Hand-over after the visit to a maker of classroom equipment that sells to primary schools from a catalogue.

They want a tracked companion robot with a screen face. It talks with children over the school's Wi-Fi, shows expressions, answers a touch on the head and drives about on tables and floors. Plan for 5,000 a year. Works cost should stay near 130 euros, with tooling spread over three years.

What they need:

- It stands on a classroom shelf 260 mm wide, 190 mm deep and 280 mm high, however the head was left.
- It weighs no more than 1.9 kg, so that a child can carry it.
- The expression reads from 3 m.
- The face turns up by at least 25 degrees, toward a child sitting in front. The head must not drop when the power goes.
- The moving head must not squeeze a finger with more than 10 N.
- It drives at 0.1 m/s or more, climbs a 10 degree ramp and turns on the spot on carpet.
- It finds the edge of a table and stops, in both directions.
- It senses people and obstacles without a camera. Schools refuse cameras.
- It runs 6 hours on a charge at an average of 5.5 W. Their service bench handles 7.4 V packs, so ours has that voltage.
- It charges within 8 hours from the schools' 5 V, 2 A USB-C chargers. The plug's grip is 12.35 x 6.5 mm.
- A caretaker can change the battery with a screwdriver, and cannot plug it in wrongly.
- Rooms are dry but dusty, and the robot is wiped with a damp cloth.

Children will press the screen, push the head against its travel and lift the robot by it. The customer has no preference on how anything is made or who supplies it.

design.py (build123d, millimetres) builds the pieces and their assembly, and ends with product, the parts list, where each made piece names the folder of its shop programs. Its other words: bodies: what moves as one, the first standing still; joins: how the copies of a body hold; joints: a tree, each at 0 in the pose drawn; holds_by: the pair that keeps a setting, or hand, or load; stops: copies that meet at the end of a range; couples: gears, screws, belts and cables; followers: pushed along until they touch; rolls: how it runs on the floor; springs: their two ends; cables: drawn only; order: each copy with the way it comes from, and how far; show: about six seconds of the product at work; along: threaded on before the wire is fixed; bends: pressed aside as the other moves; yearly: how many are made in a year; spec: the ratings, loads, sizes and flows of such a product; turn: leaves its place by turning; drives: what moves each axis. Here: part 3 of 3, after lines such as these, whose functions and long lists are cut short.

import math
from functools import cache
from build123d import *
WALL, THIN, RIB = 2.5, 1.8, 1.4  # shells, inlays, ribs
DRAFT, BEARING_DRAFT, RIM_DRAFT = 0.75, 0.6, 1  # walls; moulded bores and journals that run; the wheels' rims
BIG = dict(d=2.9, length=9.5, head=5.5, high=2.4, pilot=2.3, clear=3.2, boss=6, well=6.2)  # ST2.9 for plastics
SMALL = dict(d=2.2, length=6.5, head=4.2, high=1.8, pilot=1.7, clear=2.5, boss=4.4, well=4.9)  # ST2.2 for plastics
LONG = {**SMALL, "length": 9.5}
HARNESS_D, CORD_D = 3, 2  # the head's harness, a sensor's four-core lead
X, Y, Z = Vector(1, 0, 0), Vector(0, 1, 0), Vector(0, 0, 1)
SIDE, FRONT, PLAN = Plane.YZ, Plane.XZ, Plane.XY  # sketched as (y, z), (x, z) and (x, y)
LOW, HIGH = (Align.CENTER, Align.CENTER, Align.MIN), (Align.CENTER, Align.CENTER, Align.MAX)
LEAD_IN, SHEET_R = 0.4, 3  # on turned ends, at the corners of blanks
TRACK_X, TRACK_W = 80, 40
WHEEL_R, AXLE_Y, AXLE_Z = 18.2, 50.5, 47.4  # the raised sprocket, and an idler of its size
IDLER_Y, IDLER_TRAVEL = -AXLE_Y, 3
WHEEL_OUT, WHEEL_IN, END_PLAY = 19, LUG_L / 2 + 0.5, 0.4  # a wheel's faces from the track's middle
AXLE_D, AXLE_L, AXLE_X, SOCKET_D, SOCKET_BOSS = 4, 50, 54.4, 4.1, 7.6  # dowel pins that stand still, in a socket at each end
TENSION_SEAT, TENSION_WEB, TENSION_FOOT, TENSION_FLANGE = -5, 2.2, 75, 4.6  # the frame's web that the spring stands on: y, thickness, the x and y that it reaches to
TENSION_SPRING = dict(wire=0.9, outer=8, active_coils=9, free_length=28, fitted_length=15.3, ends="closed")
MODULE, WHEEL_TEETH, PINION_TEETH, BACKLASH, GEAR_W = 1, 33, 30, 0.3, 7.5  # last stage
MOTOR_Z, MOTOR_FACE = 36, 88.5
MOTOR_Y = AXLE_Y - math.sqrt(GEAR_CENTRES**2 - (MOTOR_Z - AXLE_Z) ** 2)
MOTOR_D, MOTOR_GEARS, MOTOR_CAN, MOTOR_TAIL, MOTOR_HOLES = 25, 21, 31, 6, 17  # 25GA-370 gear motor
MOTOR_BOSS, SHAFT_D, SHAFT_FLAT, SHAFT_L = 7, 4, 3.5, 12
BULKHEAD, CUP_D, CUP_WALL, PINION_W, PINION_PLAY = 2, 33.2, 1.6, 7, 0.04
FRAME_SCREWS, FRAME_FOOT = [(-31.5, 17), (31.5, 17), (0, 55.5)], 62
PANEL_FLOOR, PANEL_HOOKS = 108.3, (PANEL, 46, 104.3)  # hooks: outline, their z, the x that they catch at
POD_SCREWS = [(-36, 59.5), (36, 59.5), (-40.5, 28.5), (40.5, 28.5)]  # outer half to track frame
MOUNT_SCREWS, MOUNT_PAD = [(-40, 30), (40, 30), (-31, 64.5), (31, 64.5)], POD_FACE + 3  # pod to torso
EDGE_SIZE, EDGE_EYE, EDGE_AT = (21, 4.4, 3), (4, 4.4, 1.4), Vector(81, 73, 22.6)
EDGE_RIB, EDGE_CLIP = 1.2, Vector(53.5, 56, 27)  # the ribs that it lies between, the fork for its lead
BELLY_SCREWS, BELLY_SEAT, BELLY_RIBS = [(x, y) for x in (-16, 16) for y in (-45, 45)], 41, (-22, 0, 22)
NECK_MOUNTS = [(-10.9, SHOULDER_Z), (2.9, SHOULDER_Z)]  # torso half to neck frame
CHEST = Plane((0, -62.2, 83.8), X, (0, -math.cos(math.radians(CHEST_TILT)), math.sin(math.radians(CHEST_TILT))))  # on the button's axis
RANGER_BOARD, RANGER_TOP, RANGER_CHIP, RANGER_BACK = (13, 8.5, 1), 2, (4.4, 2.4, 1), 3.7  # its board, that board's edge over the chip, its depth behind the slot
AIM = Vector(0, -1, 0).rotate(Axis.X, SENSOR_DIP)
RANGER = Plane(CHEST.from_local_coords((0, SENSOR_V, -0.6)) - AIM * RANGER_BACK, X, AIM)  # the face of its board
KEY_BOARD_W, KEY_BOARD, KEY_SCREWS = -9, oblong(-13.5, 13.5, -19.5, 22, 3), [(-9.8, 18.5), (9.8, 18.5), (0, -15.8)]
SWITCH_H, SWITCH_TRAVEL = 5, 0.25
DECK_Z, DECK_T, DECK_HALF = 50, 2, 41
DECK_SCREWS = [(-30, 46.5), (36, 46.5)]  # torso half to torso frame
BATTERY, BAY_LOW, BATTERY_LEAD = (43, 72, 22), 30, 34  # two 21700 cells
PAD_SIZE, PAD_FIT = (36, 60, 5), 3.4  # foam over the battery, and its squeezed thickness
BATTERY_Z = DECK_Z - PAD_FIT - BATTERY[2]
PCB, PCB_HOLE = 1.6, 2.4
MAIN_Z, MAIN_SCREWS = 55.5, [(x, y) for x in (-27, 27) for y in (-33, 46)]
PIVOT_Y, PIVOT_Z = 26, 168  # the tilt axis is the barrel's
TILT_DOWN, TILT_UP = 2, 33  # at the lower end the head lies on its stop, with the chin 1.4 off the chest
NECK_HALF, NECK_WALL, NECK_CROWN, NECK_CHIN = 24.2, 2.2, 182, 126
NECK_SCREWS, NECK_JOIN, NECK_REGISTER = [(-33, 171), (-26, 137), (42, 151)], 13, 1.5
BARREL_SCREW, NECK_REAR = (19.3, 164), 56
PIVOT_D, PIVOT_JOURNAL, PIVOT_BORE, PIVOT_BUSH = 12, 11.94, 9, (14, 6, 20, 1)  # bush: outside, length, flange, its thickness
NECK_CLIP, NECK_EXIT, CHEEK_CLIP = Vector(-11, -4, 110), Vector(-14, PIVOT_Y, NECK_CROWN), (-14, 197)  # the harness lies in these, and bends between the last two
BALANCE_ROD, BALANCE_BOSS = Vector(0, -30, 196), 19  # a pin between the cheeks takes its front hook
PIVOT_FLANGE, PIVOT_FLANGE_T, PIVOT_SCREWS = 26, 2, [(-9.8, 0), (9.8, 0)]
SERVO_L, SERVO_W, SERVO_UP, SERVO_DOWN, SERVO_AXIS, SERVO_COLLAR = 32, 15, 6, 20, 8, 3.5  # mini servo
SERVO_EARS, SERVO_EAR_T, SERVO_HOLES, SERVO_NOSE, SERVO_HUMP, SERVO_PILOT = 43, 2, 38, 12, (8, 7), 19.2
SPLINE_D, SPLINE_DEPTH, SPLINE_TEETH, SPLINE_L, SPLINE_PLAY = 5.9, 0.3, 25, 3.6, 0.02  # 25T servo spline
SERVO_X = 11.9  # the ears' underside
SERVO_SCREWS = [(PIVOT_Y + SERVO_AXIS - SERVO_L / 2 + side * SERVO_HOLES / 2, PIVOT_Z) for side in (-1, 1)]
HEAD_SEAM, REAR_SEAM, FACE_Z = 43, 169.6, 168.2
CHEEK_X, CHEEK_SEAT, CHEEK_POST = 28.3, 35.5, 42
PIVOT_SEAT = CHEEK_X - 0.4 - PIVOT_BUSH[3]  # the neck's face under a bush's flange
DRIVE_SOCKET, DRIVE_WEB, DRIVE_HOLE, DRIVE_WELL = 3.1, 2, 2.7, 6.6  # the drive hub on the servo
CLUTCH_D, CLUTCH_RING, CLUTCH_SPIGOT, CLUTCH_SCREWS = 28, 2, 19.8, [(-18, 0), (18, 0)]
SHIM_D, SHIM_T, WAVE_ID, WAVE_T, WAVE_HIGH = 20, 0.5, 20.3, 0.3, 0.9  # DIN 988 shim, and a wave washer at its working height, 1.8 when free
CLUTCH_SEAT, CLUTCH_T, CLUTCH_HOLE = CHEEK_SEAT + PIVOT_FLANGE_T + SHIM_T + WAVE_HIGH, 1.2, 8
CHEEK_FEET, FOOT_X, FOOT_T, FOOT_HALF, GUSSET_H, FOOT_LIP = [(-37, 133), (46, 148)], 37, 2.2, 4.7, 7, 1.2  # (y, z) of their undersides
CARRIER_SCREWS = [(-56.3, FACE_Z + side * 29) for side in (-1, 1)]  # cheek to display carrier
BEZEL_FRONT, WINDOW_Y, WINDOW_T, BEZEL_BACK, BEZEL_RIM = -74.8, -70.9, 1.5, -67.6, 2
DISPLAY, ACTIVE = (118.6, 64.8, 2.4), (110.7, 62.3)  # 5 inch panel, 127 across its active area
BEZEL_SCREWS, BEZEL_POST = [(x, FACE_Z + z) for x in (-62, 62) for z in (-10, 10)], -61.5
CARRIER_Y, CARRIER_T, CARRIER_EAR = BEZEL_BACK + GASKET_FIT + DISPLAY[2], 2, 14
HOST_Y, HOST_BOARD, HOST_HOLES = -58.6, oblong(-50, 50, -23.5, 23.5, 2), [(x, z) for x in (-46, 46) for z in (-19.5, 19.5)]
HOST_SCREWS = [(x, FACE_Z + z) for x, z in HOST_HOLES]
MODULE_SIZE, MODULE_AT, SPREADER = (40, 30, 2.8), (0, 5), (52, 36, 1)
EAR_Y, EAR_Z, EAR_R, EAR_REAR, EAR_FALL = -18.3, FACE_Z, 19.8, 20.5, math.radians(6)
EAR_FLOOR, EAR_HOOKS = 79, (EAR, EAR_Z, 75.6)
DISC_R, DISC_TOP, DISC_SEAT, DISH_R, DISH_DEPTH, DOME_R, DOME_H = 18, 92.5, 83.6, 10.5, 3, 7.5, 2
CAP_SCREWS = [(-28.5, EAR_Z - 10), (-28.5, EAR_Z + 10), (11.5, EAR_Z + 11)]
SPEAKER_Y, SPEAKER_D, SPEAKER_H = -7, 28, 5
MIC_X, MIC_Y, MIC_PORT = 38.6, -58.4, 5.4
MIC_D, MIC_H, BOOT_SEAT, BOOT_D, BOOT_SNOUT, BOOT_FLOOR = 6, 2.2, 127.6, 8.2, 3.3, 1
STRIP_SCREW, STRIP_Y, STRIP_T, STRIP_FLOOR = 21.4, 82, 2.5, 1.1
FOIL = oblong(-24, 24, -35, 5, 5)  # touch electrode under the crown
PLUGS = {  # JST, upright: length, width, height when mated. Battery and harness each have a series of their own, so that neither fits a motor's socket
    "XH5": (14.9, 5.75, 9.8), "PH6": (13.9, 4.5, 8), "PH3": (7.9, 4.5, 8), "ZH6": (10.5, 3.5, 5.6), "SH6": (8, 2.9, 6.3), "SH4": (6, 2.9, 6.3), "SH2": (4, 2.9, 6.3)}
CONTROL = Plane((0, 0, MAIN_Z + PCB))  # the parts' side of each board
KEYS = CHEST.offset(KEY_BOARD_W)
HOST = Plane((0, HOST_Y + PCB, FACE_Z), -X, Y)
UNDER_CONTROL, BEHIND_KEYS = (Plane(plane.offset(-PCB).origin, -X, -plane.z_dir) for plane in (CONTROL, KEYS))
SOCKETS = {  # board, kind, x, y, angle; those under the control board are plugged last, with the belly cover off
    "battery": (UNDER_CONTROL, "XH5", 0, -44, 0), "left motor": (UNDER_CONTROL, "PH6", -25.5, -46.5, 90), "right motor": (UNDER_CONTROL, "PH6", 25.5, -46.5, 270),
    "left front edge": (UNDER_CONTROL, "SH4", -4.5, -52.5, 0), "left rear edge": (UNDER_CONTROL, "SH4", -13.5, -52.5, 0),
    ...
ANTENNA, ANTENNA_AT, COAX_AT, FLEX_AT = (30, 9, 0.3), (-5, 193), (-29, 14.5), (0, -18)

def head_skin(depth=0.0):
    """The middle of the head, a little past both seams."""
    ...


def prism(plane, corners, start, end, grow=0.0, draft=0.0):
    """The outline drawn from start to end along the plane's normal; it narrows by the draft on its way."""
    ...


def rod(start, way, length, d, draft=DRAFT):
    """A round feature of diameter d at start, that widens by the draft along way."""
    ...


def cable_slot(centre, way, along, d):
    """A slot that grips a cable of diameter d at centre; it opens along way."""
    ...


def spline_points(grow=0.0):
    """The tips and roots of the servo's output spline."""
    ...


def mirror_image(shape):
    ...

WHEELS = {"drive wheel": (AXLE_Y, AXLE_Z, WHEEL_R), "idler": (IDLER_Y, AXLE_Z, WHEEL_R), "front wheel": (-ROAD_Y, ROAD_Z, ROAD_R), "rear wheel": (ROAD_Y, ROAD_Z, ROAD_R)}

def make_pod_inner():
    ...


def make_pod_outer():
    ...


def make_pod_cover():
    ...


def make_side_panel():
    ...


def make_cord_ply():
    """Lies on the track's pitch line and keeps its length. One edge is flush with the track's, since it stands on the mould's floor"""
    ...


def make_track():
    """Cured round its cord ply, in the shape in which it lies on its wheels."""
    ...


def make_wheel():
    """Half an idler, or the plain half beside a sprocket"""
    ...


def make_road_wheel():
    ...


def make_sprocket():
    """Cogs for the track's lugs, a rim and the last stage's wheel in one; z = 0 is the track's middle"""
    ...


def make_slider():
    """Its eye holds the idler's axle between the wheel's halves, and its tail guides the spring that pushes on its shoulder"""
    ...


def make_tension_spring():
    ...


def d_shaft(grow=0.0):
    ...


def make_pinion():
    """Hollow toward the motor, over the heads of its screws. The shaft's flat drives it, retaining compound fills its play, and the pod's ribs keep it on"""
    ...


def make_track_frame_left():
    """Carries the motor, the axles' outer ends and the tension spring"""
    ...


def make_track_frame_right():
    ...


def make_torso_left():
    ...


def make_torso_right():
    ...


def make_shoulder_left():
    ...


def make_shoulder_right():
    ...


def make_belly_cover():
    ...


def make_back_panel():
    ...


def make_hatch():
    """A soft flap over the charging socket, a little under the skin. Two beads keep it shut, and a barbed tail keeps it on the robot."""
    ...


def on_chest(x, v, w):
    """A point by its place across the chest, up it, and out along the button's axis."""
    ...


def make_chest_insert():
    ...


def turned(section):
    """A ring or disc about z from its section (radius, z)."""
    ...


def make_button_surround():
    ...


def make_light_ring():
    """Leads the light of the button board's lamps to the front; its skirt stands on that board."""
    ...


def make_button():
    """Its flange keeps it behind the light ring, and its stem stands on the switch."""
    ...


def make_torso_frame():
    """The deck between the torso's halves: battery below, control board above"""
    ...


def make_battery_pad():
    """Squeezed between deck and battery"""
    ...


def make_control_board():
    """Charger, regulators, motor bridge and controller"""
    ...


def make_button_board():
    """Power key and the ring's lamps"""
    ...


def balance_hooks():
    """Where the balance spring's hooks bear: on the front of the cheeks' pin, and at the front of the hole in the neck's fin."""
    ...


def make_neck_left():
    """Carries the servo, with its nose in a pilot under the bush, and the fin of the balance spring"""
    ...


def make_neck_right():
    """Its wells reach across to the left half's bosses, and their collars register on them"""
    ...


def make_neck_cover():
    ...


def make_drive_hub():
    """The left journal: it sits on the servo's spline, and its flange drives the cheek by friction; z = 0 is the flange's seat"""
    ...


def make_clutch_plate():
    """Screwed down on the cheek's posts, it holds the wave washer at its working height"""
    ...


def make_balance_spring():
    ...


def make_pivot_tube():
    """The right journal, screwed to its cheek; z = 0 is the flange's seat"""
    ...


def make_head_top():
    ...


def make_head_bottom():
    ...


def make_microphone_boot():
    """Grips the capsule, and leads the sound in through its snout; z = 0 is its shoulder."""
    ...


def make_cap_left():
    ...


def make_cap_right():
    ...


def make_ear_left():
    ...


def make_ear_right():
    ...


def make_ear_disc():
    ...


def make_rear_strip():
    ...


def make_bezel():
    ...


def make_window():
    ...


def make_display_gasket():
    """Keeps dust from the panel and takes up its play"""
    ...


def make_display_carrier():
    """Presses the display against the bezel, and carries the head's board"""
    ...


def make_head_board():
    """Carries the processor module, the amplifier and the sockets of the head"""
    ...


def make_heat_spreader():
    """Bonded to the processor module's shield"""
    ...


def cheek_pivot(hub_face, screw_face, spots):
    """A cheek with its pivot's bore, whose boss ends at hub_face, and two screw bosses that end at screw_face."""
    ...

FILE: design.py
def make_cheek_left():
    """The drive hub's flange rubs on its ring"""
    centre, high = Vector(CHEEK_SEAT, PIVOT_Y, PIVOT_Z), CHEEK_SEAT - CHEEK_X - 1
    with BuildPart() as cheek:
        add(cheek_pivot(CHEEK_SEAT - 0.4, CLUTCH_SEAT, CLUTCH_SCREWS))
        add(rod(centre, -X, high, CLUTCH_D).cut(rod(centre, -X, high, CLUTCH_D - 2 * CLUTCH_RING, -DRAFT)))
    return cheek.part


def make_cheek_right():
    """A notch in its upper edge grips the harness"""
    with BuildPart() as cheek:
        add(mirror_image(cheek_pivot(CHEEK_SEAT, CHEEK_SEAT, PIVOT_SCREWS)))
        add(cable_slot(Vector(-CHEEK_X - WALL / 2, *CHEEK_CLIP), Z, X, HARNESS_D), mode=Mode.SUBTRACT)
    return cheek.part


# ---------------------------------------------------------------- bought parts
def pan_screw(d, length, head, high, point):
    with BuildPart() as screw:
        add(turned([(0, -length), (d / 2 - point / 2, -length), (d / 2, point - length), (d / 2, 0), (head / 2, 0),
                    (head / 2, 0.55 * high), (0.33 * head, high), (0, high)]))
        with BuildSketch(PLAN.offset(high)):
            Rectangle(0.5 * head, 0.13 * head)
            Rectangle(0.13 * head, 0.5 * head)
        extrude(amount=-0.6 * high, mode=Mode.SUBTRACT)
    return screw.part


def make_tapping_screw(size):
    return pan_screw(size["d"], size["length"], size["head"], size["high"], 0.8 * size["d"])


def make_axle():
    with BuildPart() as axle:
        Cylinder(AXLE_D / 2, AXLE_L, align=LOW)
        chamfer(axle.edges().filter_by(GeomType.CIRCLE), LEAD_IN)
    return axle.part


def make_pivot_bush():
    """z = 0 is the face of the flange that bears on the seat."""
    outside, length, flange, thick = PIVOT_BUSH
    with BuildPart() as bush:
        Cylinder(flange / 2, thick, align=LOW)
        Cylinder(outside / 2, length - thick, align=HIGH)
        chamfer(bush.edges().group_by(Axis.Z)[0], 0.3)
        Hole(PIVOT_D / 2, 10)
    return bush.part


def make_clutch_shim():
    with BuildPart() as shim:
        Cylinder(CLUTCH_D / 2, SHIM_T, align=LOW)
        Hole(SHIM_D / 2 + 0.03)
    return shim.part


def make_wave_washer():
    turns, wave = [math.radians(10 * k) for k in range(36)], (WAVE_HIGH - WAVE_T) / 2
    rims = [Edge.make_spline([(d / 2 * math.cos(a), d / 2 * math.sin(a), wave + wave * math.cos(3 * a)) for a in turns], periodic=True) for d in (WAVE_ID, CLUTCH_D)]
    with BuildPart() as washer:
        extrude(Face.make_surface_from_curves(*rims), amount=WAVE_T, dir=(0, 0, 1))
    return washer.part


def make_gear_motor():
    with BuildPart() as motor:
        Cylinder(MOTOR_D / 2, MOTOR_GEARS, align=HIGH)
        Cylinder(MOTOR_BOSS / 2, 2.5, align=LOW)
        with Locations((0, 0, -MOTOR_GEARS)):
            Cylinder(MOTOR_D / 2 - 0.3, MOTOR_CAN, align=HIGH)
        with Locations((0, 0, -MOTOR_GEARS - MOTOR_CAN)):  # the encoder: its board, magnet and socket
            Cylinder(3, 1.4, align=HIGH)
            with Locations((0, 0, -1.4)):
                Cylinder(MOTOR_D / 2 - 0.5, 1.6, align=HIGH)
                Cylinder(7, MOTOR_TAIL - 1.4, align=HIGH)
                with Locations((0, 9.3)):
                    Box(9, 3.6, MOTOR_TAIL - 1.4, align=HIGH)
        Hole(SHAFT_D / 2 + 0.02, 4)
        with Locations((-MOTOR_HOLES / 2, 0), (MOTOR_HOLES / 2, 0)):
            Hole(1.5, 5)
    return motor.part


def make_motor_shaft():
    with BuildPart() as shaft:
        with Locations((0, 0, -3.9)):
            Cylinder(SHAFT_D / 2, 3.9 + 2.6, align=LOW)
        extrude(d_shaft(), SHAFT_L)
    return shaft.part


def make_servo():
    middle = SERVO_AXIS - SERVO_L / 2
    with BuildPart() as case:
        with BuildSketch(PLAN.offset(-SERVO_DOWN)):
            with Locations((middle, 0)):
                RectangleRounded(SERVO_L, SERVO_W, 1)
        extrude(amount=SERVO_DOWN + SERVO_UP)
        with BuildSketch():
            with Locations((middle, 0)):
                RectangleRounded(SERVO_EARS, SERVO_W, 1.5)
                with Locations((-SERVO_HOLES / 2, 0), (SERVO_HOLES / 2, 0)):
                    Circle(SMALL["clear"] / 2, mode=Mode.SUBTRACT)
        extrude(amount=SERVO_EAR_T)
        with Locations((0, 0, SERVO_UP)):
            Cylinder(SERVO_NOSE / 2, SERVO_COLLAR, align=LOW)
            with Locations((-SERVO_HUMP[0], 0)):
                Cylinder(SERVO_HUMP[1] / 2, SERVO_COLLAR - 1, align=LOW)
        with Locations((0, 0, SERVO_UP + SERVO_COLLAR)):
            Hole(SPLINE_D / 2 + 0.05, 3)
    return case.part


def make_servo_output():
    top = SERVO_UP + SERVO_COLLAR + SPLINE_L
    with BuildPart() as output:
        add(rod((0, 0, top - SPLINE_L - 2.9), Z, 3.2, SPLINE_D, 0))
        extrude(Pos(0, 0, top - SPLINE_L) * Face(Wire.make_polygon(spline_points())), SPLINE_L, Z)
        with Locations((0, 0, top)):
            Hole(1.25, 5.5)
    return output.part


def make_battery():
    with BuildPart() as pack:
        with BuildSketch(FRONT):
            with Locations((0, BATTERY[2] / 2)):
                RectangleRounded(BATTERY[0], BATTERY[2], 9)
        extrude(amount=BATTERY[1] / 2, both=True)
    return pack.part


def make_display_frame():
    """The backlight and its frame; z = 0 is the back."""
    with BuildPart() as frame:
        Box(*DISPLAY, align=LOW)
        with Locations((0, 0, DISPLAY[2])):
            Box(*ACTIVE, 0.8, align=HIGH, mode=Mode.SUBTRACT)
    return frame.part


def make_display_panel():
    with BuildPart() as panel:
        with Locations((0, 0, DISPLAY[2])):
            Box(*ACTIVE, 0.8, align=HIGH)
    return panel.part


def make_speaker():
    with BuildPart() as speaker:
        add(turned([(0, -1.4), (4, -1.6), (SPEAKER_D / 2 - 1.5, -0.5), (SPEAKER_D / 2 - 1.5, 0), (SPEAKER_D / 2, 0),
                    (SPEAKER_D / 2, -2.2), (7.5, -3.2), (7.5, -SPEAKER_H), (0, -SPEAKER_H)]))
    return speaker.part


def plain_box(*size):
    with BuildPart() as part:
        Box(*size, align=LOW)
    return part.part


def make_microphone():
    with BuildPart() as capsule:
        Cylinder(MIC_D / 2, MIC_H, align=LOW)
        chamfer(capsule.edges().group_by(Axis.Z)[-1], 0.3)
    return capsule.part


def make_touch_foil():
    with BuildPart() as foil:
        add(prism(PLAN, FOIL, 200, 230))
        add(head_skin(WALL + 0.03), mode=Mode.INTERSECT)
        add(head_skin(WALL + 0.4), mode=Mode.SUBTRACT)
    return foil.part


def make_edge_sensor():
    with BuildPart() as sensor:
        Box(*EDGE_SIZE, align=LOW)
        with Locations(((EDGE_SIZE[0] - EDGE_EYE[0]) / 2, 0)):
            Box(*EDGE_EYE, align=HIGH)
    return sensor.part


def make_ranging_sensor():
    """z = 0 is the face of its board, under the chip."""
    with BuildPart() as sensor:
        Box(*RANGER_CHIP, align=LOW)
        with Locations((0, RANGER_TOP - RANGER_BOARD[1] / 2)):
            Box(*RANGER_BOARD, align=HIGH)
    return sensor.part


def make_switch_body():
    with BuildPart() as body:
        Box(6, 6, 3.5, align=LOW)
        with GridLocations(7.4, 4.5, 2, 2):
            Box(1.6, 0.7, 0.3, align=LOW)
        with Locations((0, 0, 3.5)):
            Hole(1.8, 0.8 + SWITCH_TRAVEL)
    return body.part

def make_switch_plunger():
    with BuildPart() as plunger:
        with Locations((0, 0, SWITCH_H)):
            Cylinder(1.75, SWITCH_H - 2.7, align=HIGH)
    return plunger.part


def make_plug(kind):
    long, wide, high = PLUGS[kind]
    with BuildPart() as plug:
        Box(long, wide, 0.72 * high, align=LOW)
        Box(long - 1.2, wide - 0.8, high, align=LOW)
    return plug.part


# ---------------------------------------------------------------- places
SIDES = (1, -1)  # left, right
WHEEL_HALVES = [("drive wheel", -1), ("idler", -1), ("idler", 1)]  # each half runs free on its axle: 1 on the outer side, -1 on the inner
ROAD_HALVES = [(name, out) for name in ("front wheel", "rear wheel") for out in (-1, 1)]


def facing(point, way, across=None):
    return Plane(point, across, way).location if across is not None else Plane(point, z_dir=way).location


def on_axle(side, y, z, out=1, x=0.0, turn=0.0):
    """On an axis of the pod on that side, x from the track's middle; out = -1 turns the piece toward the torso."""
    return facing((side * (TRACK_X + x), y, z), X * side * out, Y.rotate(Axis.X, turn))


def on_wheel(side, name, out=1, x=0.0):
    return on_axle(side, *WHEELS[name][:2], out, x)


def pinion_turn():
    """The pinion's angle at which a gap of it faces the sprocket's tooth."""
    toward = math.degrees(math.atan2(MOTOR_Z - AXLE_Z, MOTOR_Y - AXLE_Y))
    return toward + 180 + (toward * WHEEL_TEETH / 360 % 1 - 0.5) * 360 / PINION_TEETH


def sideways(x, spots, way=1):
    """Screws that are driven from both sides of the robot (way = -1: from its middle), their heads bearing at x."""
    return [facing((side * x, y, z), X * side * way) for side in SIDES for y, z in spots]


def socket_place(name):
    plane, _, x, y, angle = SOCKETS[name]
    return plane.location * Location((x, y, 0), angle)


def plugs(kind):
    return [name for name in SOCKETS if SOCKETS[name][1] == kind]


def plug_copy(name):
    kind = SOCKETS[name][1]
    return f"Plug {kind}-{plugs(kind).index(name) + 1}"


BIG_SCREWS = {
    "deck": sideways(DECK_HALF + THIN, DECK_SCREWS), "neck mount": sideways(NECK_HALF + THIN, NECK_MOUNTS),
    "pod mount": sideways(MOUNT_PAD, MOUNT_SCREWS), "track frame": sideways(FRAME_FOOT + THIN, FRAME_SCREWS),
    "cap": sideways(CHEEK_POST + THIN, CAP_SCREWS),
    "neck": [facing((NECK_JOIN - THIN, y, z), -X) for y, z in NECK_SCREWS],
    "belly": [facing((x, y, BELLY_SEAT - THIN), -Z) for x, y in BELLY_SCREWS],
    "foot": [facing((side * FOOT_X, y, z + FOOT_T), Z) for side in SIDES for y, z in CHEEK_FEET]}
SMALL_SCREWS = {
    "pod": sideways(PANEL_FLOOR, POD_SCREWS),
    "pivot": [facing((-CHEEK_SEAT - PIVOT_FLANGE_T, PIVOT_Y, PIVOT_Z + u), -X) for u, _ in PIVOT_SCREWS],
    "clutch": [facing((CLUTCH_SEAT + CLUTCH_T, PIVOT_Y, PIVOT_Z + u), X) for u, _ in CLUTCH_SCREWS],
    "control": [facing((x, y, MAIN_Z + PCB), Z) for x, y in MAIN_SCREWS],
    "keys": [facing(on_chest(x, v, KEY_BOARD_W - PCB), -CHEST.z_dir) for x, v in KEY_SCREWS],
    "servo": [facing((SERVO_X, y, z), -X) for y, z in SERVO_SCREWS],
    "barrel": [facing((side * BARREL_SCREW[0], NECK_REAR + THIN, BARREL_SCREW[1]), Y) for side in SIDES],
    "bezel": [facing((x, BEZEL_POST + RIB, z), Y) for x, z in BEZEL_SCREWS],
    "host": [facing((x, HOST_Y + PCB, z), Y) for x, z in HOST_SCREWS]}
LONG_SCREWS = {
    "carrier": sideways(CHEEK_X + WALL, CARRIER_SCREWS),
    "strip": [facing((side * STRIP_SCREW, STRIP_Y + STRIP_FLOOR, REAR_SEAM), Y) for side in SIDES]}
SCREWS = {"Screw 2.9": BIG_SCREWS, "Screw 2.2": SMALL_SCREWS, "Long screw 2.2": LONG_SCREWS}


def screws(group, side=0):
    """The names of a group's screws; side: only the left or the right ones."""
    name, table = next(item for item in SCREWS.items() if group in item[1])
    owners = [(key, place) for key, places in table.items() for place in places]
    return [f"{name}-{k}" for k, (key, place) in enumerate(owners, 1) if key == group and side * place.position.X >= 0]


if __name__ == "__main__":
    pods = [Rot(0, 0, 0), Rot(0, 0, 180)]
    pod_inner, pod_outer, pod_cover, side_panel = make_pod_inner(), make_pod_outer(), make_pod_cover(), make_side_panel()
    track, wheel, road_wheel, sprocket, pinion = make_track(), make_wheel(), make_road_wheel(), make_sprocket(), make_pinion()
    axle, slider, tension_spring, cord_ply = make_axle(), make_slider(), make_tension_spring(), make_cord_ply()
    motor, motor_shaft, motor_screw = make_gear_motor(), make_motor_shaft(), pan_screw(3, 5, 5.6, 2.4, 0.4)
    pivot_bush, boot, clutch = make_pivot_bush(), make_microphone_boot(), facing((CHEEK_SEAT, PIVOT_Y, PIVOT_Z), X, Z)
    big_screw, small_screw, long_screw = make_tapping_screw(BIG), make_tapping_screw(SMALL), make_tapping_screw(LONG)
    ear_disc, speaker, microphone, edge_sensor = make_ear_disc(), make_speaker(), make_microphone(), make_edge_sensor()
    plug = {kind: make_plug(kind) for kind in PLUGS}
    motor_x, servo = MOTOR_FACE - TRACK_X, facing((SERVO_X, PIVOT_Y, PIVOT_Z), X, Y)
    display = facing((0, CARRIER_Y, FACE_Z), -Y, X)
    assembly = Compound(children=[
        Location() * make_torso_frame(),  # Torso frame-1
        Location() * make_torso_left(),  # Torso left-1
        Location() * make_torso_right(),  # Torso right-1
        Location() * make_shoulder_left(),  # Shoulder left-1
        Location() * make_shoulder_right(),  # Shoulder right-1
        Location() * make_belly_cover(),  # Belly cover-1
        Location() * make_back_panel(),  # Back panel-1
        Location() * make_hatch(),  # Hatch-1
        Location() * make_chest_insert(),  # Chest insert-1
        CHEST.location * make_button_surround(),  # Button surround-1
        CHEST.location * make_light_ring(),  # Light ring-1
        CHEST.location * make_button(),  # Button-1
        KEYS.offset(-PCB).location * make_button_board(),  # Button board-1
        KEYS.location * make_switch_body(),  # Switch body-1
        KEYS.location * make_switch_plunger(),  # Switch plunger-1
        Location((0, 0, MAIN_Z)) * make_control_board(),  # Control board-1
        Location((0, 0, BATTERY_Z)) * make_battery(),  # Battery-1
        Location((0, 0, DECK_Z - PAD_SIZE[2])) * make_battery_pad(),  # Battery pad-1
        RANGER.location * make_ranging_sensor(),  # Ranging sensor-1
        *[facing((side * EDGE_AT.X, end * EDGE_AT.Y, EDGE_AT.Z), Z, X * side) * edge_sensor for side in SIDES for end in (-1, 1)],  # Edge sensor
        *[place * pod_inner for place in pods],  # Pod inner
        *[place * pod_outer for place in pods],  # Pod outer
        *[place * pod_cover for place in pods],  # Pod cover
        *[place * side_panel for place in pods],  # Side panel
        Location() * make_track_frame_left(),  # Track frame left-1
        Location() * make_track_frame_right(),  # Track frame right-1
        *[facing((side * TRACK_X, 0, 0), X, Y) * track for side in SIDES],  # Track
        *[facing((side * TRACK_X, 0, 0), X, Y) * cord_ply for side in SIDES],  # Cord ply
        *[on_wheel(side, "drive wheel") * sprocket for side in SIDES],  # Sprocket
        *[on_wheel(side, name, out) * wheel for side in SIDES for name, out in WHEEL_HALVES],  # Wheel
        *[on_wheel(side, name, out) * road_wheel for side in SIDES for name, out in ROAD_HALVES],  # Road wheel
        *[on_wheel(side, name, 1, AXLE_X - TRACK_X) * axle for side in SIDES for name in WHEELS],  # Axle
        *[on_wheel(side, "idler") * slider for side in SIDES],  # Slider
        *[facing((side * TRACK_X, TENSION_SEAT, AXLE_Z), -Y) * tension_spring for side in SIDES],  # Tension spring
        *[on_axle(side, MOTOR_Y, MOTOR_Z, 1, motor_x, 90 * side) * motor for side in SIDES],  # Gear motor
        *[on_axle(side, MOTOR_Y, MOTOR_Z, 1, motor_x, pinion_turn()) * motor_shaft for side in SIDES],  # Motor shaft
        *[on_axle(side, MOTOR_Y, MOTOR_Z, 1, WHEEL_OUT - PINION_W, pinion_turn()) * pinion for side in SIDES],  # Pinion
        *[place * motor_screw for place in sideways(MOTOR_FACE + BULKHEAD, [(MOTOR_Y, MOTOR_Z + up * MOTOR_HOLES / 2) for up in SIDES])],  # Motor screw
        Location() * make_neck_left(),  # Neck left-1
        Location() * make_neck_right(),  # Neck right-1
        Location() * make_neck_cover(),  # Neck cover-1
        *[place * pivot_bush for place in sideways(PIVOT_SEAT, [(PIVOT_Y, PIVOT_Z)])],  # Pivot bush
        servo * make_servo(),  # Servo-1
        servo * make_servo_output(),  # Servo output-1
        servo * Pos(0, 0, SERVO_UP + SERVO_COLLAR + SPLINE_L + DRIVE_WEB) * pan_screw(2.5, 6, 5, 2.1, 0.35),  # Hub screw-1
        servo * Pos(0, 0, CHEEK_SEAT - SERVO_X) * make_drive_hub(),  # Drive hub-1
        clutch * Pos(0, 0, PIVOT_FLANGE_T) * make_clutch_shim(),  # Clutch shim-1
        clutch * Pos(0, 0, PIVOT_FLANGE_T + SHIM_T) * make_wave_washer(),  # Wave washer-1
        clutch * Pos(0, 0, CLUTCH_SEAT - CHEEK_SEAT) * make_clutch_plate(),  # Clutch plate-1
        facing((-CHEEK_SEAT, PIVOT_Y, PIVOT_Z), -X, Z) * make_pivot_tube(),  # Pivot tube-1
        facing(BALANCE_ROD - X * AXLE_L / 2, X) * axle,  # Spring pin-1
        facing(balance_hooks()[0], Y) * make_balance_spring(),  # Balance spring-1
        Location() * make_cheek_left(),  # Cheek left-1
        Location() * make_cheek_right(),  # Cheek right-1
        Location() * make_head_bottom(),  # Head bottom-1
        Location() * make_head_top(),  # Head top-1
        Location() * make_cap_left(),  # Cap left-1
        Location() * make_cap_right(),  # Cap right-1
        Location() * make_ear_left(),  # Ear left-1
        Location() * make_ear_right(),  # Ear right-1
        *[place * ear_disc for place in sideways(DISC_SEAT, [(EAR_Y, EAR_Z)])],  # Ear disc
        *[place * speaker for place in sideways(EAR_FLOOR - THIN, [(SPEAKER_Y, EAR_Z)])],  # Speaker
        *[Location((side * MIC_X, MIC_Y, BOOT_SEAT)) * boot for side in SIDES],  # Microphone boot
        *[Location((side * MIC_X, MIC_Y, BOOT_SEAT + BOOT_FLOOR)) * microphone for side in SIDES],  # Microphone
        Location() * make_rear_strip(),  # Rear strip-1
        Location() * make_bezel(),  # Bezel-1
        facing((0, WINDOW_Y + WINDOW_T, FACE_Z), -Y, X) * make_window(),  # Window-1
        facing((0, BEZEL_BACK, FACE_Z), Y, X) * make_display_gasket(),  # Display gasket-1
        display * make_display_frame(),  # Display frame-1
        display * make_display_panel(),  # Display panel-1
        Location() * make_display_carrier(),  # Display carrier-1
        HOST.offset(-PCB).location * make_head_board(),  # Head board-1
        HOST.location * Pos(*MODULE_AT) * plain_box(*MODULE_SIZE),  # Processor module-1
        HOST.location * Pos(*MODULE_AT, MODULE_SIZE[2]) * make_heat_spreader(),  # Heat spreader-1
        Location() * make_touch_foil(),  # Touch foil-1
        facing((CHEEK_X + WALL, *ANTENNA_AT), X, Y) * plain_box(*ANTENNA),  # Antenna-1
        *[socket_place(name) * plug["XH5"] for name in plugs("XH5")],  # Plug XH5
        *[socket_place(name) * plug["ZH6"] for name in plugs("ZH6")],  # Plug ZH6
        *[socket_place(name) * plug["PH6"] for name in plugs("PH6")],  # Plug PH6
        *[socket_place(name) * plug["PH3"] for name in plugs("PH3")],  # Plug PH3
        *[socket_place(name) * plug["SH6"] for name in plugs("SH6")],  # Plug SH6
        *[socket_place(name) * plug["SH4"] for name in plugs("SH4")],  # Plug SH4
        *[socket_place(name) * plug["SH2"] for name in plugs("SH2")],  # Plug SH2
        *[place * big_screw for places in BIG_SCREWS.values() for place in places],  # Screw 2.9
        *[place * small_screw for places in SMALL_SCREWS.values() for place in places],  # Screw 2.2
        *[place * long_screw for places in LONG_SCREWS.values() for place in places],  # Long screw 2.2
    ])


# ---------------------------------------------------------------- the product
def made(names, material, finish):
    return {name: {"folder": name.lower().replace(" ", "_"), "material": material, "finish": finish} for name in names}


def bought(name, material, finish, grams, **more):
    return {"bought": name, "material": material, "finish": finish, "grams": grams, **more}


def put(copies, way=None, travel=40):
    step = {"put": [copies] if isinstance(copies, str) else copies}
    return step if way is None else {**step, "from": list(way), "travel": travel}


def group(name, steps):
    return {"group": name, "steps": steps}


def on_board(plane):
    return [plug_copy(name) for name in SOCKETS if SOCKETS[name][0] is plane]


def pod_copies(side):
    """A pod's name, its copies' number, and its wheels, road wheels, axles and edge sensors, in the order of their places."""
    n = SIDES.index(side)
    counts = (("Wheel", 3), ("Road wheel", 4), ("Axle", 4), ("Edge sensor", 2))
    return ("left", "right")[n], n + 1, *([f"{name}-{n * count + k + 1}" for k in range(count)] for name, count in counts)


def pod_order(side):
    """The inner half is screwed on empty. The drive is built on its frame in a jig, which holds the slider back until the drive is home."""
    hand, n, wheels, road, axles, sensors = pod_copies(side)
    out = X * side
    return [
        group(f"{hand} belt", [put(f"Cord ply-{n}"), {**put(f"Track-{n}"), "in_place": "poured"}]),
        group(f"{hand} tensioner", [put(f"Slider-{n}"), put(f"Tension spring-{n}", Y)]),
        group(f"{hand} drive", [put(f"Track frame {hand}-1"), put([f"Gear motor-{n}", f"Motor shaft-{n}"], -out),
                                put([f"Motor screw-{2 * n - 1}", f"Motor screw-{2 * n}"], out), put(f"Pinion-{n}", out), put(axles, -out),
                                put([f"Sprocket-{n}", wheels[2], *road[1::2]], -out, 70), put(f"@{hand} tensioner", -out, 60), put(f"@{hand} belt", -out, 70),
                                put([*wheels[:2], *road[::2]], -out, 50)]),
        group(f"{hand} pod", [put(f"Pod inner-{n}"), put(sensors, out)]),
        put(f"Shoulder {hand}-1", out), put(f"@{hand} pod", out), put(screws("pod mount", side), out, 50), put(f"@{hand} drive", out, 70),
        put(screws("track frame", side), out, 60), put(f"Pod cover-{n}", out, 50), put(f"Pod outer-{n}", out), put(screws("pod", side), out), put(f"Side panel-{n}", out)]


def cap_order(side):
    hand, n = pod_copies(side)[:2]
    out = X * side
    return [group(f"{hand} cap", [put(f"Cap {hand}-1"), put(f"Speaker-{n}", -out, 45)]), put(f"@{hand} cap", out), put(screws("cap", side), out, 55),
            put(f"Ear {hand}-1", out), put(f"Ear disc-{n}", out)]


def pod_mechanism(side):
    hand, n, wheels, road, axles, _ = pod_copies(side)
    x, seat = side * TRACK_X, TENSION_SEAT - TENSION_SPRING["fitted_length"]
    hinge = lambda name, y, z, on="torso": {"name": name, "type": "hinge", "on": on, "moves": name, "at": [x, y, z], "axis": [1, 0, 0]}
    free = {f"{hand} {'outer' if out > 0 else 'inner'} {name}": (name, copy) for (name, out), copy in zip(WHEEL_HALVES + ROAD_HALVES, wheels + road)}
    leader = lambda name: (f"{hand} inner idler", wheels[1]) if name == "drive wheel" else (f"{hand} track", f"Sprocket-{n}")
    return {
        "bodies": {f"{hand} track": [f"Sprocket-{n}"], f"{hand} motor": [f"Motor shaft-{n}", f"Pinion-{n}"], f"{hand} slider": [f"Slider-{n}", axles[1]],
                   **{body: [copy] for body, (_, copy) in free.items()}},
        "joints": [{"name": f"{hand} slider", "type": "slide", "on": "torso", "moves": f"{hand} slider", "at": [x, IDLER_Y, AXLE_Z], "axis": [0, -1, 0],
                    "range": [0, IDLER_TRAVEL]}, hinge(f"{hand} motor", MOTOR_Y, MOTOR_Z), hinge(f"{hand} track", AXLE_Y, AXLE_Z),
                   *[hinge(body, *WHEELS[name][:2], f"{hand} slider" if name == "idler" else "torso") for body, (name, _) in free.items()]],
        "stops": [{"joint": f"{hand} slider", "at": end, "between": [axles[1], f"Track frame {hand}-1"]} for end in (0, IDLER_TRAVEL)],
        "springs": [{"copy": f"Tension spring-{n}", "from": ["torso", [x, TENSION_SEAT, AXLE_Z]], "to": [f"{hand} slider", [x, seat, AXLE_Z]]}],
        "bends": [[f"{layer}-{n}", half] for layer in ("Track", "Cord ply") for half in wheels[1:]],  # the idler carries the track's front bight with it
        "couples": [{"follows": f"{hand} motor", "drive": f"{hand} track", "ratio": -WHEEL_TEETH / PINION_TEETH, "between": [f"Pinion-{n}", f"Sprocket-{n}"]},
                    *[{"follows": body, "drive": leader(name)[0], "between": [copy, leader(name)[1]], "belt": f"Track-{n}"} for body, (name, copy) in reversed(free.items())]],
        "joins": [[f"Pinion-{n}", f"Motor shaft-{n}", "glue"], [f"Side panel-{n}", f"Pod outer-{n}", "snap"], [f"Shoulder {hand}-1", f"Torso {hand}-1", "snap"],
                  [f"Pivot bush-{n}", f"Neck {hand}-1", "press"], [f"Ear {hand}-1", f"Cap {hand}-1", "snap"], [f"Ear disc-{n}", f"Ear {hand}-1", "glue"],
                  [f"Speaker-{n}", f"Cap {hand}-1", "glue"], [f"Microphone boot-{n}", "Head bottom-1", "press"],
                  [f"Microphone-{n}", f"Microphone boot-{n}", "press"], [f"Track-{n}", f"Cord ply-{n}", "overmould"]],
        # 0.15 N m at 75 rpm from the gear motor, through 33:30 at 95%: 0.157 N m at 68 rpm, which is 8.3 N at 0.135 m/s; the peak is at the bridge's limit of 1 A
        "drives": [{"joint": f"{hand} track", "by": [f"Gear motor-{n}", f"Motor shaft-{n}"], "rated": 0.157, "peak": 0.3, "speed": 409}]}


def both_pods(key):
    return [item for side in SIDES for item in pod_mechanism(side)[key]]


def mouth(name):
    """Where the wires leave a plug, and their way."""
    plane, kind, x, y, _ = SOCKETS[name]
    return plane.from_local_coords((x, y, PLUGS[kind][2])), plane.z_dir


def into(name):
    point, way = mouth(name)
    return point, -way


def cable(d, colour, *runs):
    """runs: a body, then the points and directions of the way on it."""
    through = [[body, list(point), list(Vector(way).normalized())] for body, *stations in runs for point, way in stations]
    return {"d": d, "finish": f"{colour} plastic", "through": through}


def lead(d, colours, across, body, *stations):
    """Cores that lie side by side; where they twist, a station gives its own way across."""
    shifts = [(d + 0.1) * (k - (len(colours) - 1) / 2) for k in range(len(colours))]
    return [cable(d, colour, (body, *[(Vector(point) + Vector([*own, across][0]).normalized() * shift, way) for point, way, *own in stations]))
            for colour, shift in zip(colours, shifts)]


def edge_lead(side, end, *stations):
    """From an edge sensor through its fork, and on by these stations, which are given for the left side."""
    (x, y, z), name = EDGE_AT, f"{pod_copies(side)[0]} {'front' if end < 0 else 'rear'} edge"
    start = [((x - EDGE_SIZE[0] / 2, end * (y - 0.9), z + 1.7), -X), ((60, end * 71.6, 24.9), (-1, -end * 0.25, 0.15)), ((EDGE_CLIP.X, end * EDGE_CLIP.Y, EDGE_CLIP.Z), -Y * end)]
    sided = lambda v: Vector(side * Vector(v).X, Vector(v).Y, Vector(v).Z)
    return cable(CORD_D, "grey", ("torso", *[(sided(point), sided(way)) for point, way in (*start, *stations)], into(name)))


def side_leads(side):
    """The leads of the motor with its encoder, the edge sensors, the speaker and the microphone on one side; the speaker's has a loop, to lift the cap by."""
    hand, out = pod_copies(side)[0], X * side
    return [
        *lead(1.2, ("red", "blue", "yellow", "green", "black", "white"), Z, "torso", ((side * (TAIL + 1.9), MOTOR_Y - 11.1, MOTOR_Z), -Y),
              ((side * 28, -15, MOTOR_Z - 3), -Y), ((side * 26, -36, MOTOR_Z), (0, -1, 0.1)), (*into(f"{hand} motor"), Y)),
        edge_lead(side, -1, ((53, -22, 31), Y), ((45.5, -14.5, 31.5), -X), ((37.5, -22, 32), -Y), ((32, -46, 35), (-0.4, -1, 0.1)), ((13, -54.5, 39.5), (-1, 0, 0.3))),
        edge_lead(side, 1, ((53.5, 31, 21.8), -Y), ((53.5, 16, 21.8), (0, -1, 0.1)), ((46, -4, 34), (-1, -0.6, 0.3)), ((35.5, -24, 38), -Y),
                  ((32.5, -46, 39), (-0.3, -1, 0)), ((22, -53, 41.5), (-1, 0, 0.2))),
        *lead(0.9, PAIR, X, "head", mouth(f"{hand} speaker"), ((side * 41, -30, 195), (side * 0.3, 1, 0.5)), ((side * 52, 8, 203), Y), ((side * 58, 19, 195), -Z),
              ((side * 60, 3, 188), -Y), ((side * 61, SPEAKER_Y, 180), -Z), ((side * (EAR_FLOOR - THIN - SPEAKER_H), SPEAKER_Y, EAR_Z + 3), out, Z * side)),
        *lead(0.8, PAIR, X, "head", mouth(f"{hand} mic"), ((side * 37, -46.5, 145), -Z), ((side * 38, -52.5, 138.5), (0, -1, -0.4)),
              ((side * MIC_X, MIC_Y, BOOT_SEAT + BOOT_FLOOR + MIC_H), -Z))]


PAIR, SENSOR = ("red", "black"), ("red", "black", "yellow", "white")
MOTOR = "gear motor 25 mm, 6 V, 100 rpm idle, 0.15 N m and 0.5 A at 75 rpm, 1.8 A at stall, with Hall encoder"
SERVO = "hobby servo mini 28 g, metal gears, 7.4 V, 0.7 N m"
SWITCH = "tactile switch 6 x 6 x 5, surface mount, 1.6 N"
LCD = "LCD panel 5 inch, 1280 x 720, MIPI, with backlight"
KEY_SLIDE = {"type": "slide", "on": "torso", "at": list(CHEST.origin), "axis": list(-CHEST.z_dir), "range": [0, SWITCH_TRAVEL]}
TAIL = MOTOR_FACE - MOTOR_GEARS - MOTOR_CAN - MOTOR_TAIL
HEAD = [f"{name}-1" for name in (
    "Servo output", "Hub screw", "Drive hub", "Clutch shim", "Wave washer", "Clutch plate", "Pivot tube", "Spring pin", "Cheek left", "Cheek right",
    "Head bottom", "Head top", "Cap left", "Cap right", "Ear left", "Ear right", "Rear strip", "Bezel", "Window", "Display gasket", "Display frame", "Display panel",
    "Display carrier", "Head board", "Processor module", "Heat spreader", "Touch foil", "Antenna")]
HEAD += [f"{name}-{n}" for name in ("Ear disc", "Speaker", "Microphone boot", "Microphone") for n in (1, 2)] + on_board(HOST)
HEAD += [name for key in ("cap", "foot", "carrier", "pivot", "clutch", "bezel", "host", "strip") for name in screws(key)]

product = {
    "name": "Tracked companion robot",
    "yearly": 5000,
    "pieces": {
        **made(["Torso left", "Torso right", "Belly cover", "Back panel", "Pod inner", "Pod outer", "Pod cover", "Neck cover", "Head top", "Head bottom",
                "Cap left", "Cap right", "Button surround", "Button"], "ABS", "white plastic"),
        **made(["Side panel", "Shoulder left", "Shoulder right"], "ABS", "#4b4c4e plastic"),
        **made(["Bezel", "Ear left", "Ear right", "Ear disc", "Rear strip"], "ABS", "#202022 plastic"),
        **made(["Chest insert"], "PC", "#202022 plastic"),
        **made(["Light ring"], "PC", "#fff3c0 plastic"),
        **made(["Hatch"], "TPE", "#f2f2f0 rubber"),
        **made(["Microphone boot"], "TPE", "black rubber"),
        **made(["Torso frame", "Track frame left", "Track frame right", "Display carrier", "Cheek left", "Cheek right"], "PC-ABS", "#3a3a3c plastic"),
        **made(["Neck left", "Neck right", "Drive hub"], "PA6-GF30", "#2a2a2c plastic"),
        **made(["Sprocket", "Wheel", "Road wheel"], "acetal (POM)", "#303032 plastic"),
        **made(["Slider"], "PA6", "#e8e2cf plastic"),
        **made(["Pinion"], "zinc", "zinc"),
        **made(["Track"], "rubber NR", "black rubber"),
        **made(["Tension spring", "Balance spring"], "spring steel", "steel"),
        **made(["Clutch plate"], "galvanised steel DX51D", "zinc steel"),
        **made(["Pivot tube"], "aluminium 6061-T6", "aluminium"),
        **made(["Heat spreader"], "aluminium 1050-H14", "aluminium"),
        **made(["Window"], "acrylic", "#141c2c clear"),
        **made(["Battery pad", "Display gasket"], "foam", "black foam"),
        **made(["Control board", "Button board", "Head board"], "FR4", "green plastic"),
        "Gear motor": bought(MOTOR, "steel", "zinc steel", 98, threads=[
            {"male": False, "d": 3, "pitch": 0.5, "from": [x, 0, 0], "to": [x, 0, -5]} for x in (-MOTOR_HOLES / 2, MOTOR_HOLES / 2)]),
        "Motor shaft": bought(MOTOR, "steel", "steel", 1.3),
        "Servo": bought(SERVO, "pa6, glass-filled", "black plastic", 26),
        "Servo output": bought(SERVO, "steel", "steel", 1.1, threads=[{"male": False, "d": 2.5, "pitch": 0.45, "from": [0, 0, SERVO_UP + SERVO_COLLAR + SPLINE_L],
                                                                     "to": [0, 0, SERVO_UP + SERVO_COLLAR + SPLINE_L - 5.5]}]),
        "Battery": bought("lithium-ion battery pack 2S 21700, 7.4 V, 5000 mAh, with protection board and thermistor", "steel", "#2f62b0 plastic", 148),
        "Display frame": bought(LCD, "steel", "black plastic", 22),
        "Display panel": bought(LCD, "glass", "#2f72c8 plastic", 14),
        "Processor module": bought("Android system-on-module 40 x 30, 5 V 2 W, with Wi-Fi, memory and audio codec, shielded", "FR4", "steel", 9),
        "Speaker": bought("small loudspeaker 28 x 5, 8 ohm, 2 W", "steel", "black plastic", 7),
        "Microphone": bought("wired microphone 6 mm, -42 dB, with two-core lead", "aluminium", "black plastic", 0.2),
        "Touch foil": bought("self-adhesive capacitive touch electrode 48 x 40, copper on PET", "PET", "copper", 1),
        "Antenna": bought("self-adhesive Wi-Fi flex antenna 30 x 9, 2.4 GHz", "PET", "black plastic", 0.5),
        "Edge sensor": bought("reflective infrared edge sensor module, 3.3 V 10 mA, with four-core lead", "FR4", "black plastic", 0.5),
        "Ranging sensor": bought("time-of-flight ranging sensor module VL53L4CD, 13 x 8.5, 3.3 V 20 mA, with four-core lead", "FR4", "black plastic", 0.3),
        "Switch body": bought(SWITCH, "pa6", "black plastic", 0.25),
        "Switch plunger": bought(SWITCH, "pom", "grey plastic", 0.03),
        "Cord ply": bought("endless woven polyester belt 364 x 39 x 0.3, dipped for bonding to rubber", "PET", "black plastic", 4, flexible=True),
        "Axle": {"bought": "ISO2338 4x50"}, "Spring pin": {"bought": "ISO2338 4x50"},
        "Clutch shim": bought("shim ring 20 x 28 x 0.5, steel, DIN 988", "steel strip, cold rolled", "steel", 1.184),
        "Wave washer": bought("wave spring washer 20 x 28 x 0.3, for 20 mm shaft, 40 N", "spring steel", "bright steel", 0.688, flexible=True),
        "Pivot bush": bought("flanged plain bush 12 x 14 x 6, flange 20, plastic", "pom", "dark grey plastic", 0.6),
        # Each socket is one piece with its plug, which is mated later, with its lead
        **{f"Plug {kind}": bought(f"JST {kind[:2]} connector, {kind[2]} ways, upright socket with keyed plug", "pa6", "#ece6d4 plastic",
                                  round(math.prod(size) / 800, 1)) for kind, size in PLUGS.items()},
        "Motor screw": {"bought": "ISO7045 M3x5"}, "Hub screw": {"bought": "ISO7045 M2.5x6"},  # both are bought with a locking patch on the thread
        "Screw 2.9": {"bought": "TAPPING 2.9x9.5"}, "Screw 2.2": {"bought": "TAPPING 2.2x6.5"}, "Long screw 2.2": {"bought": "TAPPING 2.2x9.5"}},
    "bodies": {"torso": ["Torso frame-1"], "head": HEAD, "button": ["Button-1"], "plunger": ["Switch plunger-1"],
               **pod_mechanism(1)["bodies"], **pod_mechanism(-1)["bodies"]},
    "joins": [
        *both_pods("joins"), ["Hatch-1", "Back panel-1", "snap"], ["Button surround-1", "Chest insert-1", "glue"], ["Battery pad-1", "Torso frame-1", "glue"],
        ["Window-1", "Bezel-1", "glue"], ["Display gasket-1", "Bezel-1", "glue"], ["Ranging sensor-1", "Chest insert-1", "glue"],
        ["Heat spreader-1", "Processor module-1", "glue"], ["Touch foil-1", "Head top-1", "glue"], ["Antenna-1", "Cheek left-1", "glue"],
        ["Processor module-1", "Head board-1", "solder"], ["Switch body-1", "Button board-1", "solder"],
        *[[copy, "Button board-1", "solder"] for copy in on_board(BEHIND_KEYS)],
        *[[copy, "Control board-1", "solder"] for copy in on_board(CONTROL) + on_board(UNDER_CONTROL)],
        *[[copy, "Head board-1", "solder"] for copy in on_board(HOST)]],
    "joints": [
        {"name": "head tilt", "type": "hinge", "on": "torso", "moves": "head", "at": [0, PIVOT_Y, PIVOT_Z], "axis": [-1, 0, 0], "range": [-TILT_DOWN, TILT_UP]},
        *both_pods("joints"),
        # A finger presses the key, and the switch's own dome returns it
        {"name": "power key", "moves": "button", **KEY_SLIDE, "holds_by": "hand"}, {"name": "key switch", "moves": "plunger", **KEY_SLIDE}],
    "followers": [{"joint": "key switch", "between": ["Switch plunger-1", "Button-1"], "toward": -1}],
    "stops": [{"joint": "power key", "at": 0, "between": ["Button-1", "Light ring-1"]},
              {"joint": "key switch", "at": SWITCH_TRAVEL, "between": ["Switch plunger-1", "Switch body-1"]},
              {"joint": "head tilt", "at": -TILT_DOWN, "between": ["Cheek left-1", "Neck left-1"]}, *both_pods("stops")],
    "springs": [{"copy": "Balance spring-1", "from": ["head", list(balance_hooks()[0])], "to": ["torso", list(balance_hooks()[1])]}, *both_pods("springs")],
    "bends": both_pods("bends"),
    "couples": both_pods("couples"),
    # The head's peak is what the clutch passes of the servo's 0.7 N m. After a slip, the controller finds the zero again at the lower stop, by the servo's current.
    "drives": [*both_pods("drives"), {"joint": "head tilt", "by": ["Servo-1", "Servo output-1"], "rated": 0.3, "peak": 0.35, "speed": 60}],
    "rolls": {"along": [0, -1, 0], "wheels": [["left track", "Sprocket-1"], ["right track", "Sprocket-2"]]},

    # Supply rails
    #   VBUS  5 V, 2 A    USB-C socket behind the hatch -> boost charger, which reads the source on D+ and D- and takes no more than it offers
    #   VBAT  7.4 V, 3 A  protected pack -> battery lead -> 3 A fuse -> charger: 1.15 A into the pack (5 h), which it measures apart from the load
    #   VSYS  7.4 V, 3 A  the charger's output, from pack or socket -> power switch: the chest key or a plugged socket closes it, and the controller
    #                     holds it until a long press or its watchdog
    #   VSW   7.4 V       the switched rail: motor bridge (0.5 A a motor, pulsed to 6 V, limited to 1 A), servo (0.7 A, through a shunt), both regulators
    #   +5V   5 V, 1.5 A  step-down converter, which the controller leaves off while the robot only charges -> six-core head harness -> processor module, backlight, amplifier
    #   +3V3  3.3 V, 0.1 A  linear regulator -> controller, encoders, edge sensors, ranging sensor
    # Track motors and encoders: DRV8833 and controller, one six-core lead each. Servo: pulse from the controller, three-core lead; it backs off when its current rises.
    # Chest key, ring lamps (which also show the charge) and ranging sensor: six-core lead to the button board. Edge sensors: a four-core lead each to the controller.
    # Speakers: amplifier on the head board. Microphones, touch foil, antenna and display flex: head board. The head's harness carries 5 V and the serial link,
    # pin to pin: core 3 from the controller's TX to the module's RX, core 4 from the module's TX to the controller's RX.
    # The processor module is loaded and recovered through the head board's own USB-C socket, under the left cap.
    "cables": [
        *lead(1.3, ("red", "red", "white", "black", "black"), X, "torso", ((0, -BATTERY[1] / 2, BATTERY_LEAD), -Y), ((0, -49, BATTERY_LEAD - 3.3), -Y),
              ((0, -54, 35.7), Z), ((0, -49, 40.7), Y), into("battery")),
        *lead(0.8, SENSOR, X, "torso", (RANGER.from_local_coords((0, 0, -RANGER_BOARD[2])), -AIM), ((0, -33, 98), -Z), into("ranger")),
        *lead(0.8, ("black", "red", "white", "blue", "yellow", "green"), X, "torso", mouth("keys"), ((-11, -29, 77), (0.5, -0.3, 1)), into("key board")),
        *lead(1.1, ("brown", "red", "orange"), X, "torso", ((SERVO_X - SERVO_DOWN + 4, PIVOT_Y + SERVO_AXIS - SERVO_L, PIVOT_Z), -Y),
              ((-3, -7, 158), -Z), ((5, -5, 88), -Z), into("servo")),
        # The harness is laid into the neck before it is closed, and pressed into the cheek's notch from above: no plug has to pass a hole.
        cable(HARNESS_D, "black", ("torso", mouth("harness"), ((-5, -4, 88), Z), (NECK_CLIP, Z), ((-13, 10, 142), (0, 0.6, 1)), (NECK_EXIT - Z * 2, Z)),
              ("head", ((-17, -2, 198), (-0.2, -1, 0)), ((-CHEEK_X - WALL / 2, *CHEEK_CLIP), -X), ((-42, -15, 183), -Z), ((-43, -29, FACE_Z), -Y), into("head"))),
        *side_leads(1), *side_leads(-1),
        cable(0.8, "black", ("head", mouth("touch"), ((47, -45, 187), Z), ((45, -43, 200), (-0.4, 0.3, 1)), ((23, -25, 214.2), -X))),
        cable(1.1, "black", ("head", (HOST.from_local_coords((*COAX_AT, 1.2)), Y), ((33, -44, 186), (0, 1, 0.3)),
                             ((CHEEK_X + WALL + 0.9, ANTENNA_AT[0] - ANTENNA[0] / 2 + 2, ANTENNA_AT[1]), Y))),
        cable(0.3, "orange", ("head", ((0, CARRIER_Y, FACE_Z - 27.7), Y), (HOST.from_local_coords((FLEX_AT[0], FLEX_AT[1] - 3, 0.8)), Z))),
    ],
    "order": [
        put("Torso frame-1"), put("Battery pad-1", -Z),
        group("control", [put("Control board-1"), put(on_board(CONTROL), Z), put(on_board(UNDER_CONTROL), -Z)]), put("@control", Z), put(screws("control"), Z),
        group("neck", [put("Neck left-1"), put("Pivot bush-1", X), put(["Servo-1", "Servo output-1"], -X), put(screws("servo"), -X), put("Neck right-1", -X),
                       put("Pivot bush-2", -X), put(screws("neck"), -X, 50), put("Neck cover-1", Y, 45), put(screws("barrel"), Y)]),
        group("keys", [put("Button board-1"), put(["Switch body-1", "Switch plunger-1"], CHEST.z_dir), put(on_board(BEHIND_KEYS), -CHEST.z_dir)]),
        group("chest", [put("Chest insert-1"), put("Button surround-1", CHEST.z_dir), put("Light ring-1", -CHEST.z_dir), put("Button-1", -CHEST.z_dir),
                        put("Ranging sensor-1", -CHEST.z_dir), put("@keys", -CHEST.z_dir), put(screws("keys"), -CHEST.z_dir)]),
        group("back", [put("Back panel-1"), put("Hatch-1", Y)]),
        put("Torso left-1", X, 50), put(screws("deck", 1), X), put("@neck", -X, 60), put(screws("neck mount", 1), X),
        put("@chest", -X, 50), {"put": ["@back"], "path": [[-6, 0, 0], [0, 40, 0]]},
        put("Torso right-1", -X, 50), put(screws("deck", -1) + screws("neck mount", -1), -X),
        *pod_order(1), *pod_order(-1),
        group("host", [put("Head board-1"), put(["Processor module-1", *on_board(HOST)], Y), put("Heat spreader-1", Y)]),
        group("face", [put("Bezel-1"), put("Window-1", -Y), put("Display gasket-1", Y), put(["Display frame-1", "Display panel-1"], Y), put("Display carrier-1", Y),
                       put(screws("bezel"), Y), put("@host", Y), put(screws("host"), Y)]),
        group("chin", [put("Head bottom-1"), put(["Microphone boot-1", "Microphone boot-2"], Z), put(["Microphone-1", "Microphone-2"], Z)]),
        {**put("@chin", (0, 0.6, 0.8), 120), "turn": {"at": [0, PIVOT_Y, PIVOT_Z], "axis": [-1, 0, 0], "angle": 35}},
        group("cheeks", [put("Cheek left-1"), put("Antenna-1", X), put("Spring pin-1", -X), put("Cheek right-1", -X)]), put("@cheeks", Z, 90), put(screws("foot"), Z, 80),
        put("Pivot tube-1", -X), put(screws("pivot"), -X), put("Drive hub-1", X), put("Hub screw-1", X),
        put("Clutch shim-1", X), put("Wave washer-1", X), put("Clutch plate-1", X), put(screws("clutch"), X), put("Balance spring-1", Z),
        put("@face", -Y), put(screws("carrier", 1), X), put(screws("carrier", -1), -X),
        group("crown", [put("Head top-1"), put("Touch foil-1", -Z, 55)]), put("@crown", Z, 50), put("Rear strip-1", Y), put(screws("strip"), Y),
        *cap_order(1), *cap_order(-1),
        put("Battery-1", -Z), put("Belly cover-1", -Z), put(screws("belly"), -Z)],
    "show": [{"move": {"power key": SWITCH_TRAVEL}, "seconds": 0.3}, {"move": {"power key": 0}, "light": True, "seconds": 0.3},
             {"move": {"head tilt": 30}, "seconds": 1}, {"move": {"roll": 200, "head tilt": 12}, "seconds": 2}, {"move": {"head tilt": 28}, "seconds": 0.6},
             {"move": {"roll": 0, "head tilt": 0}, "seconds": 2}],
    "spec": {"size": [225, 165, 220], "grams": 1680, "volts": 7.4, "watts": 5.5, "run_hours": 6},
}
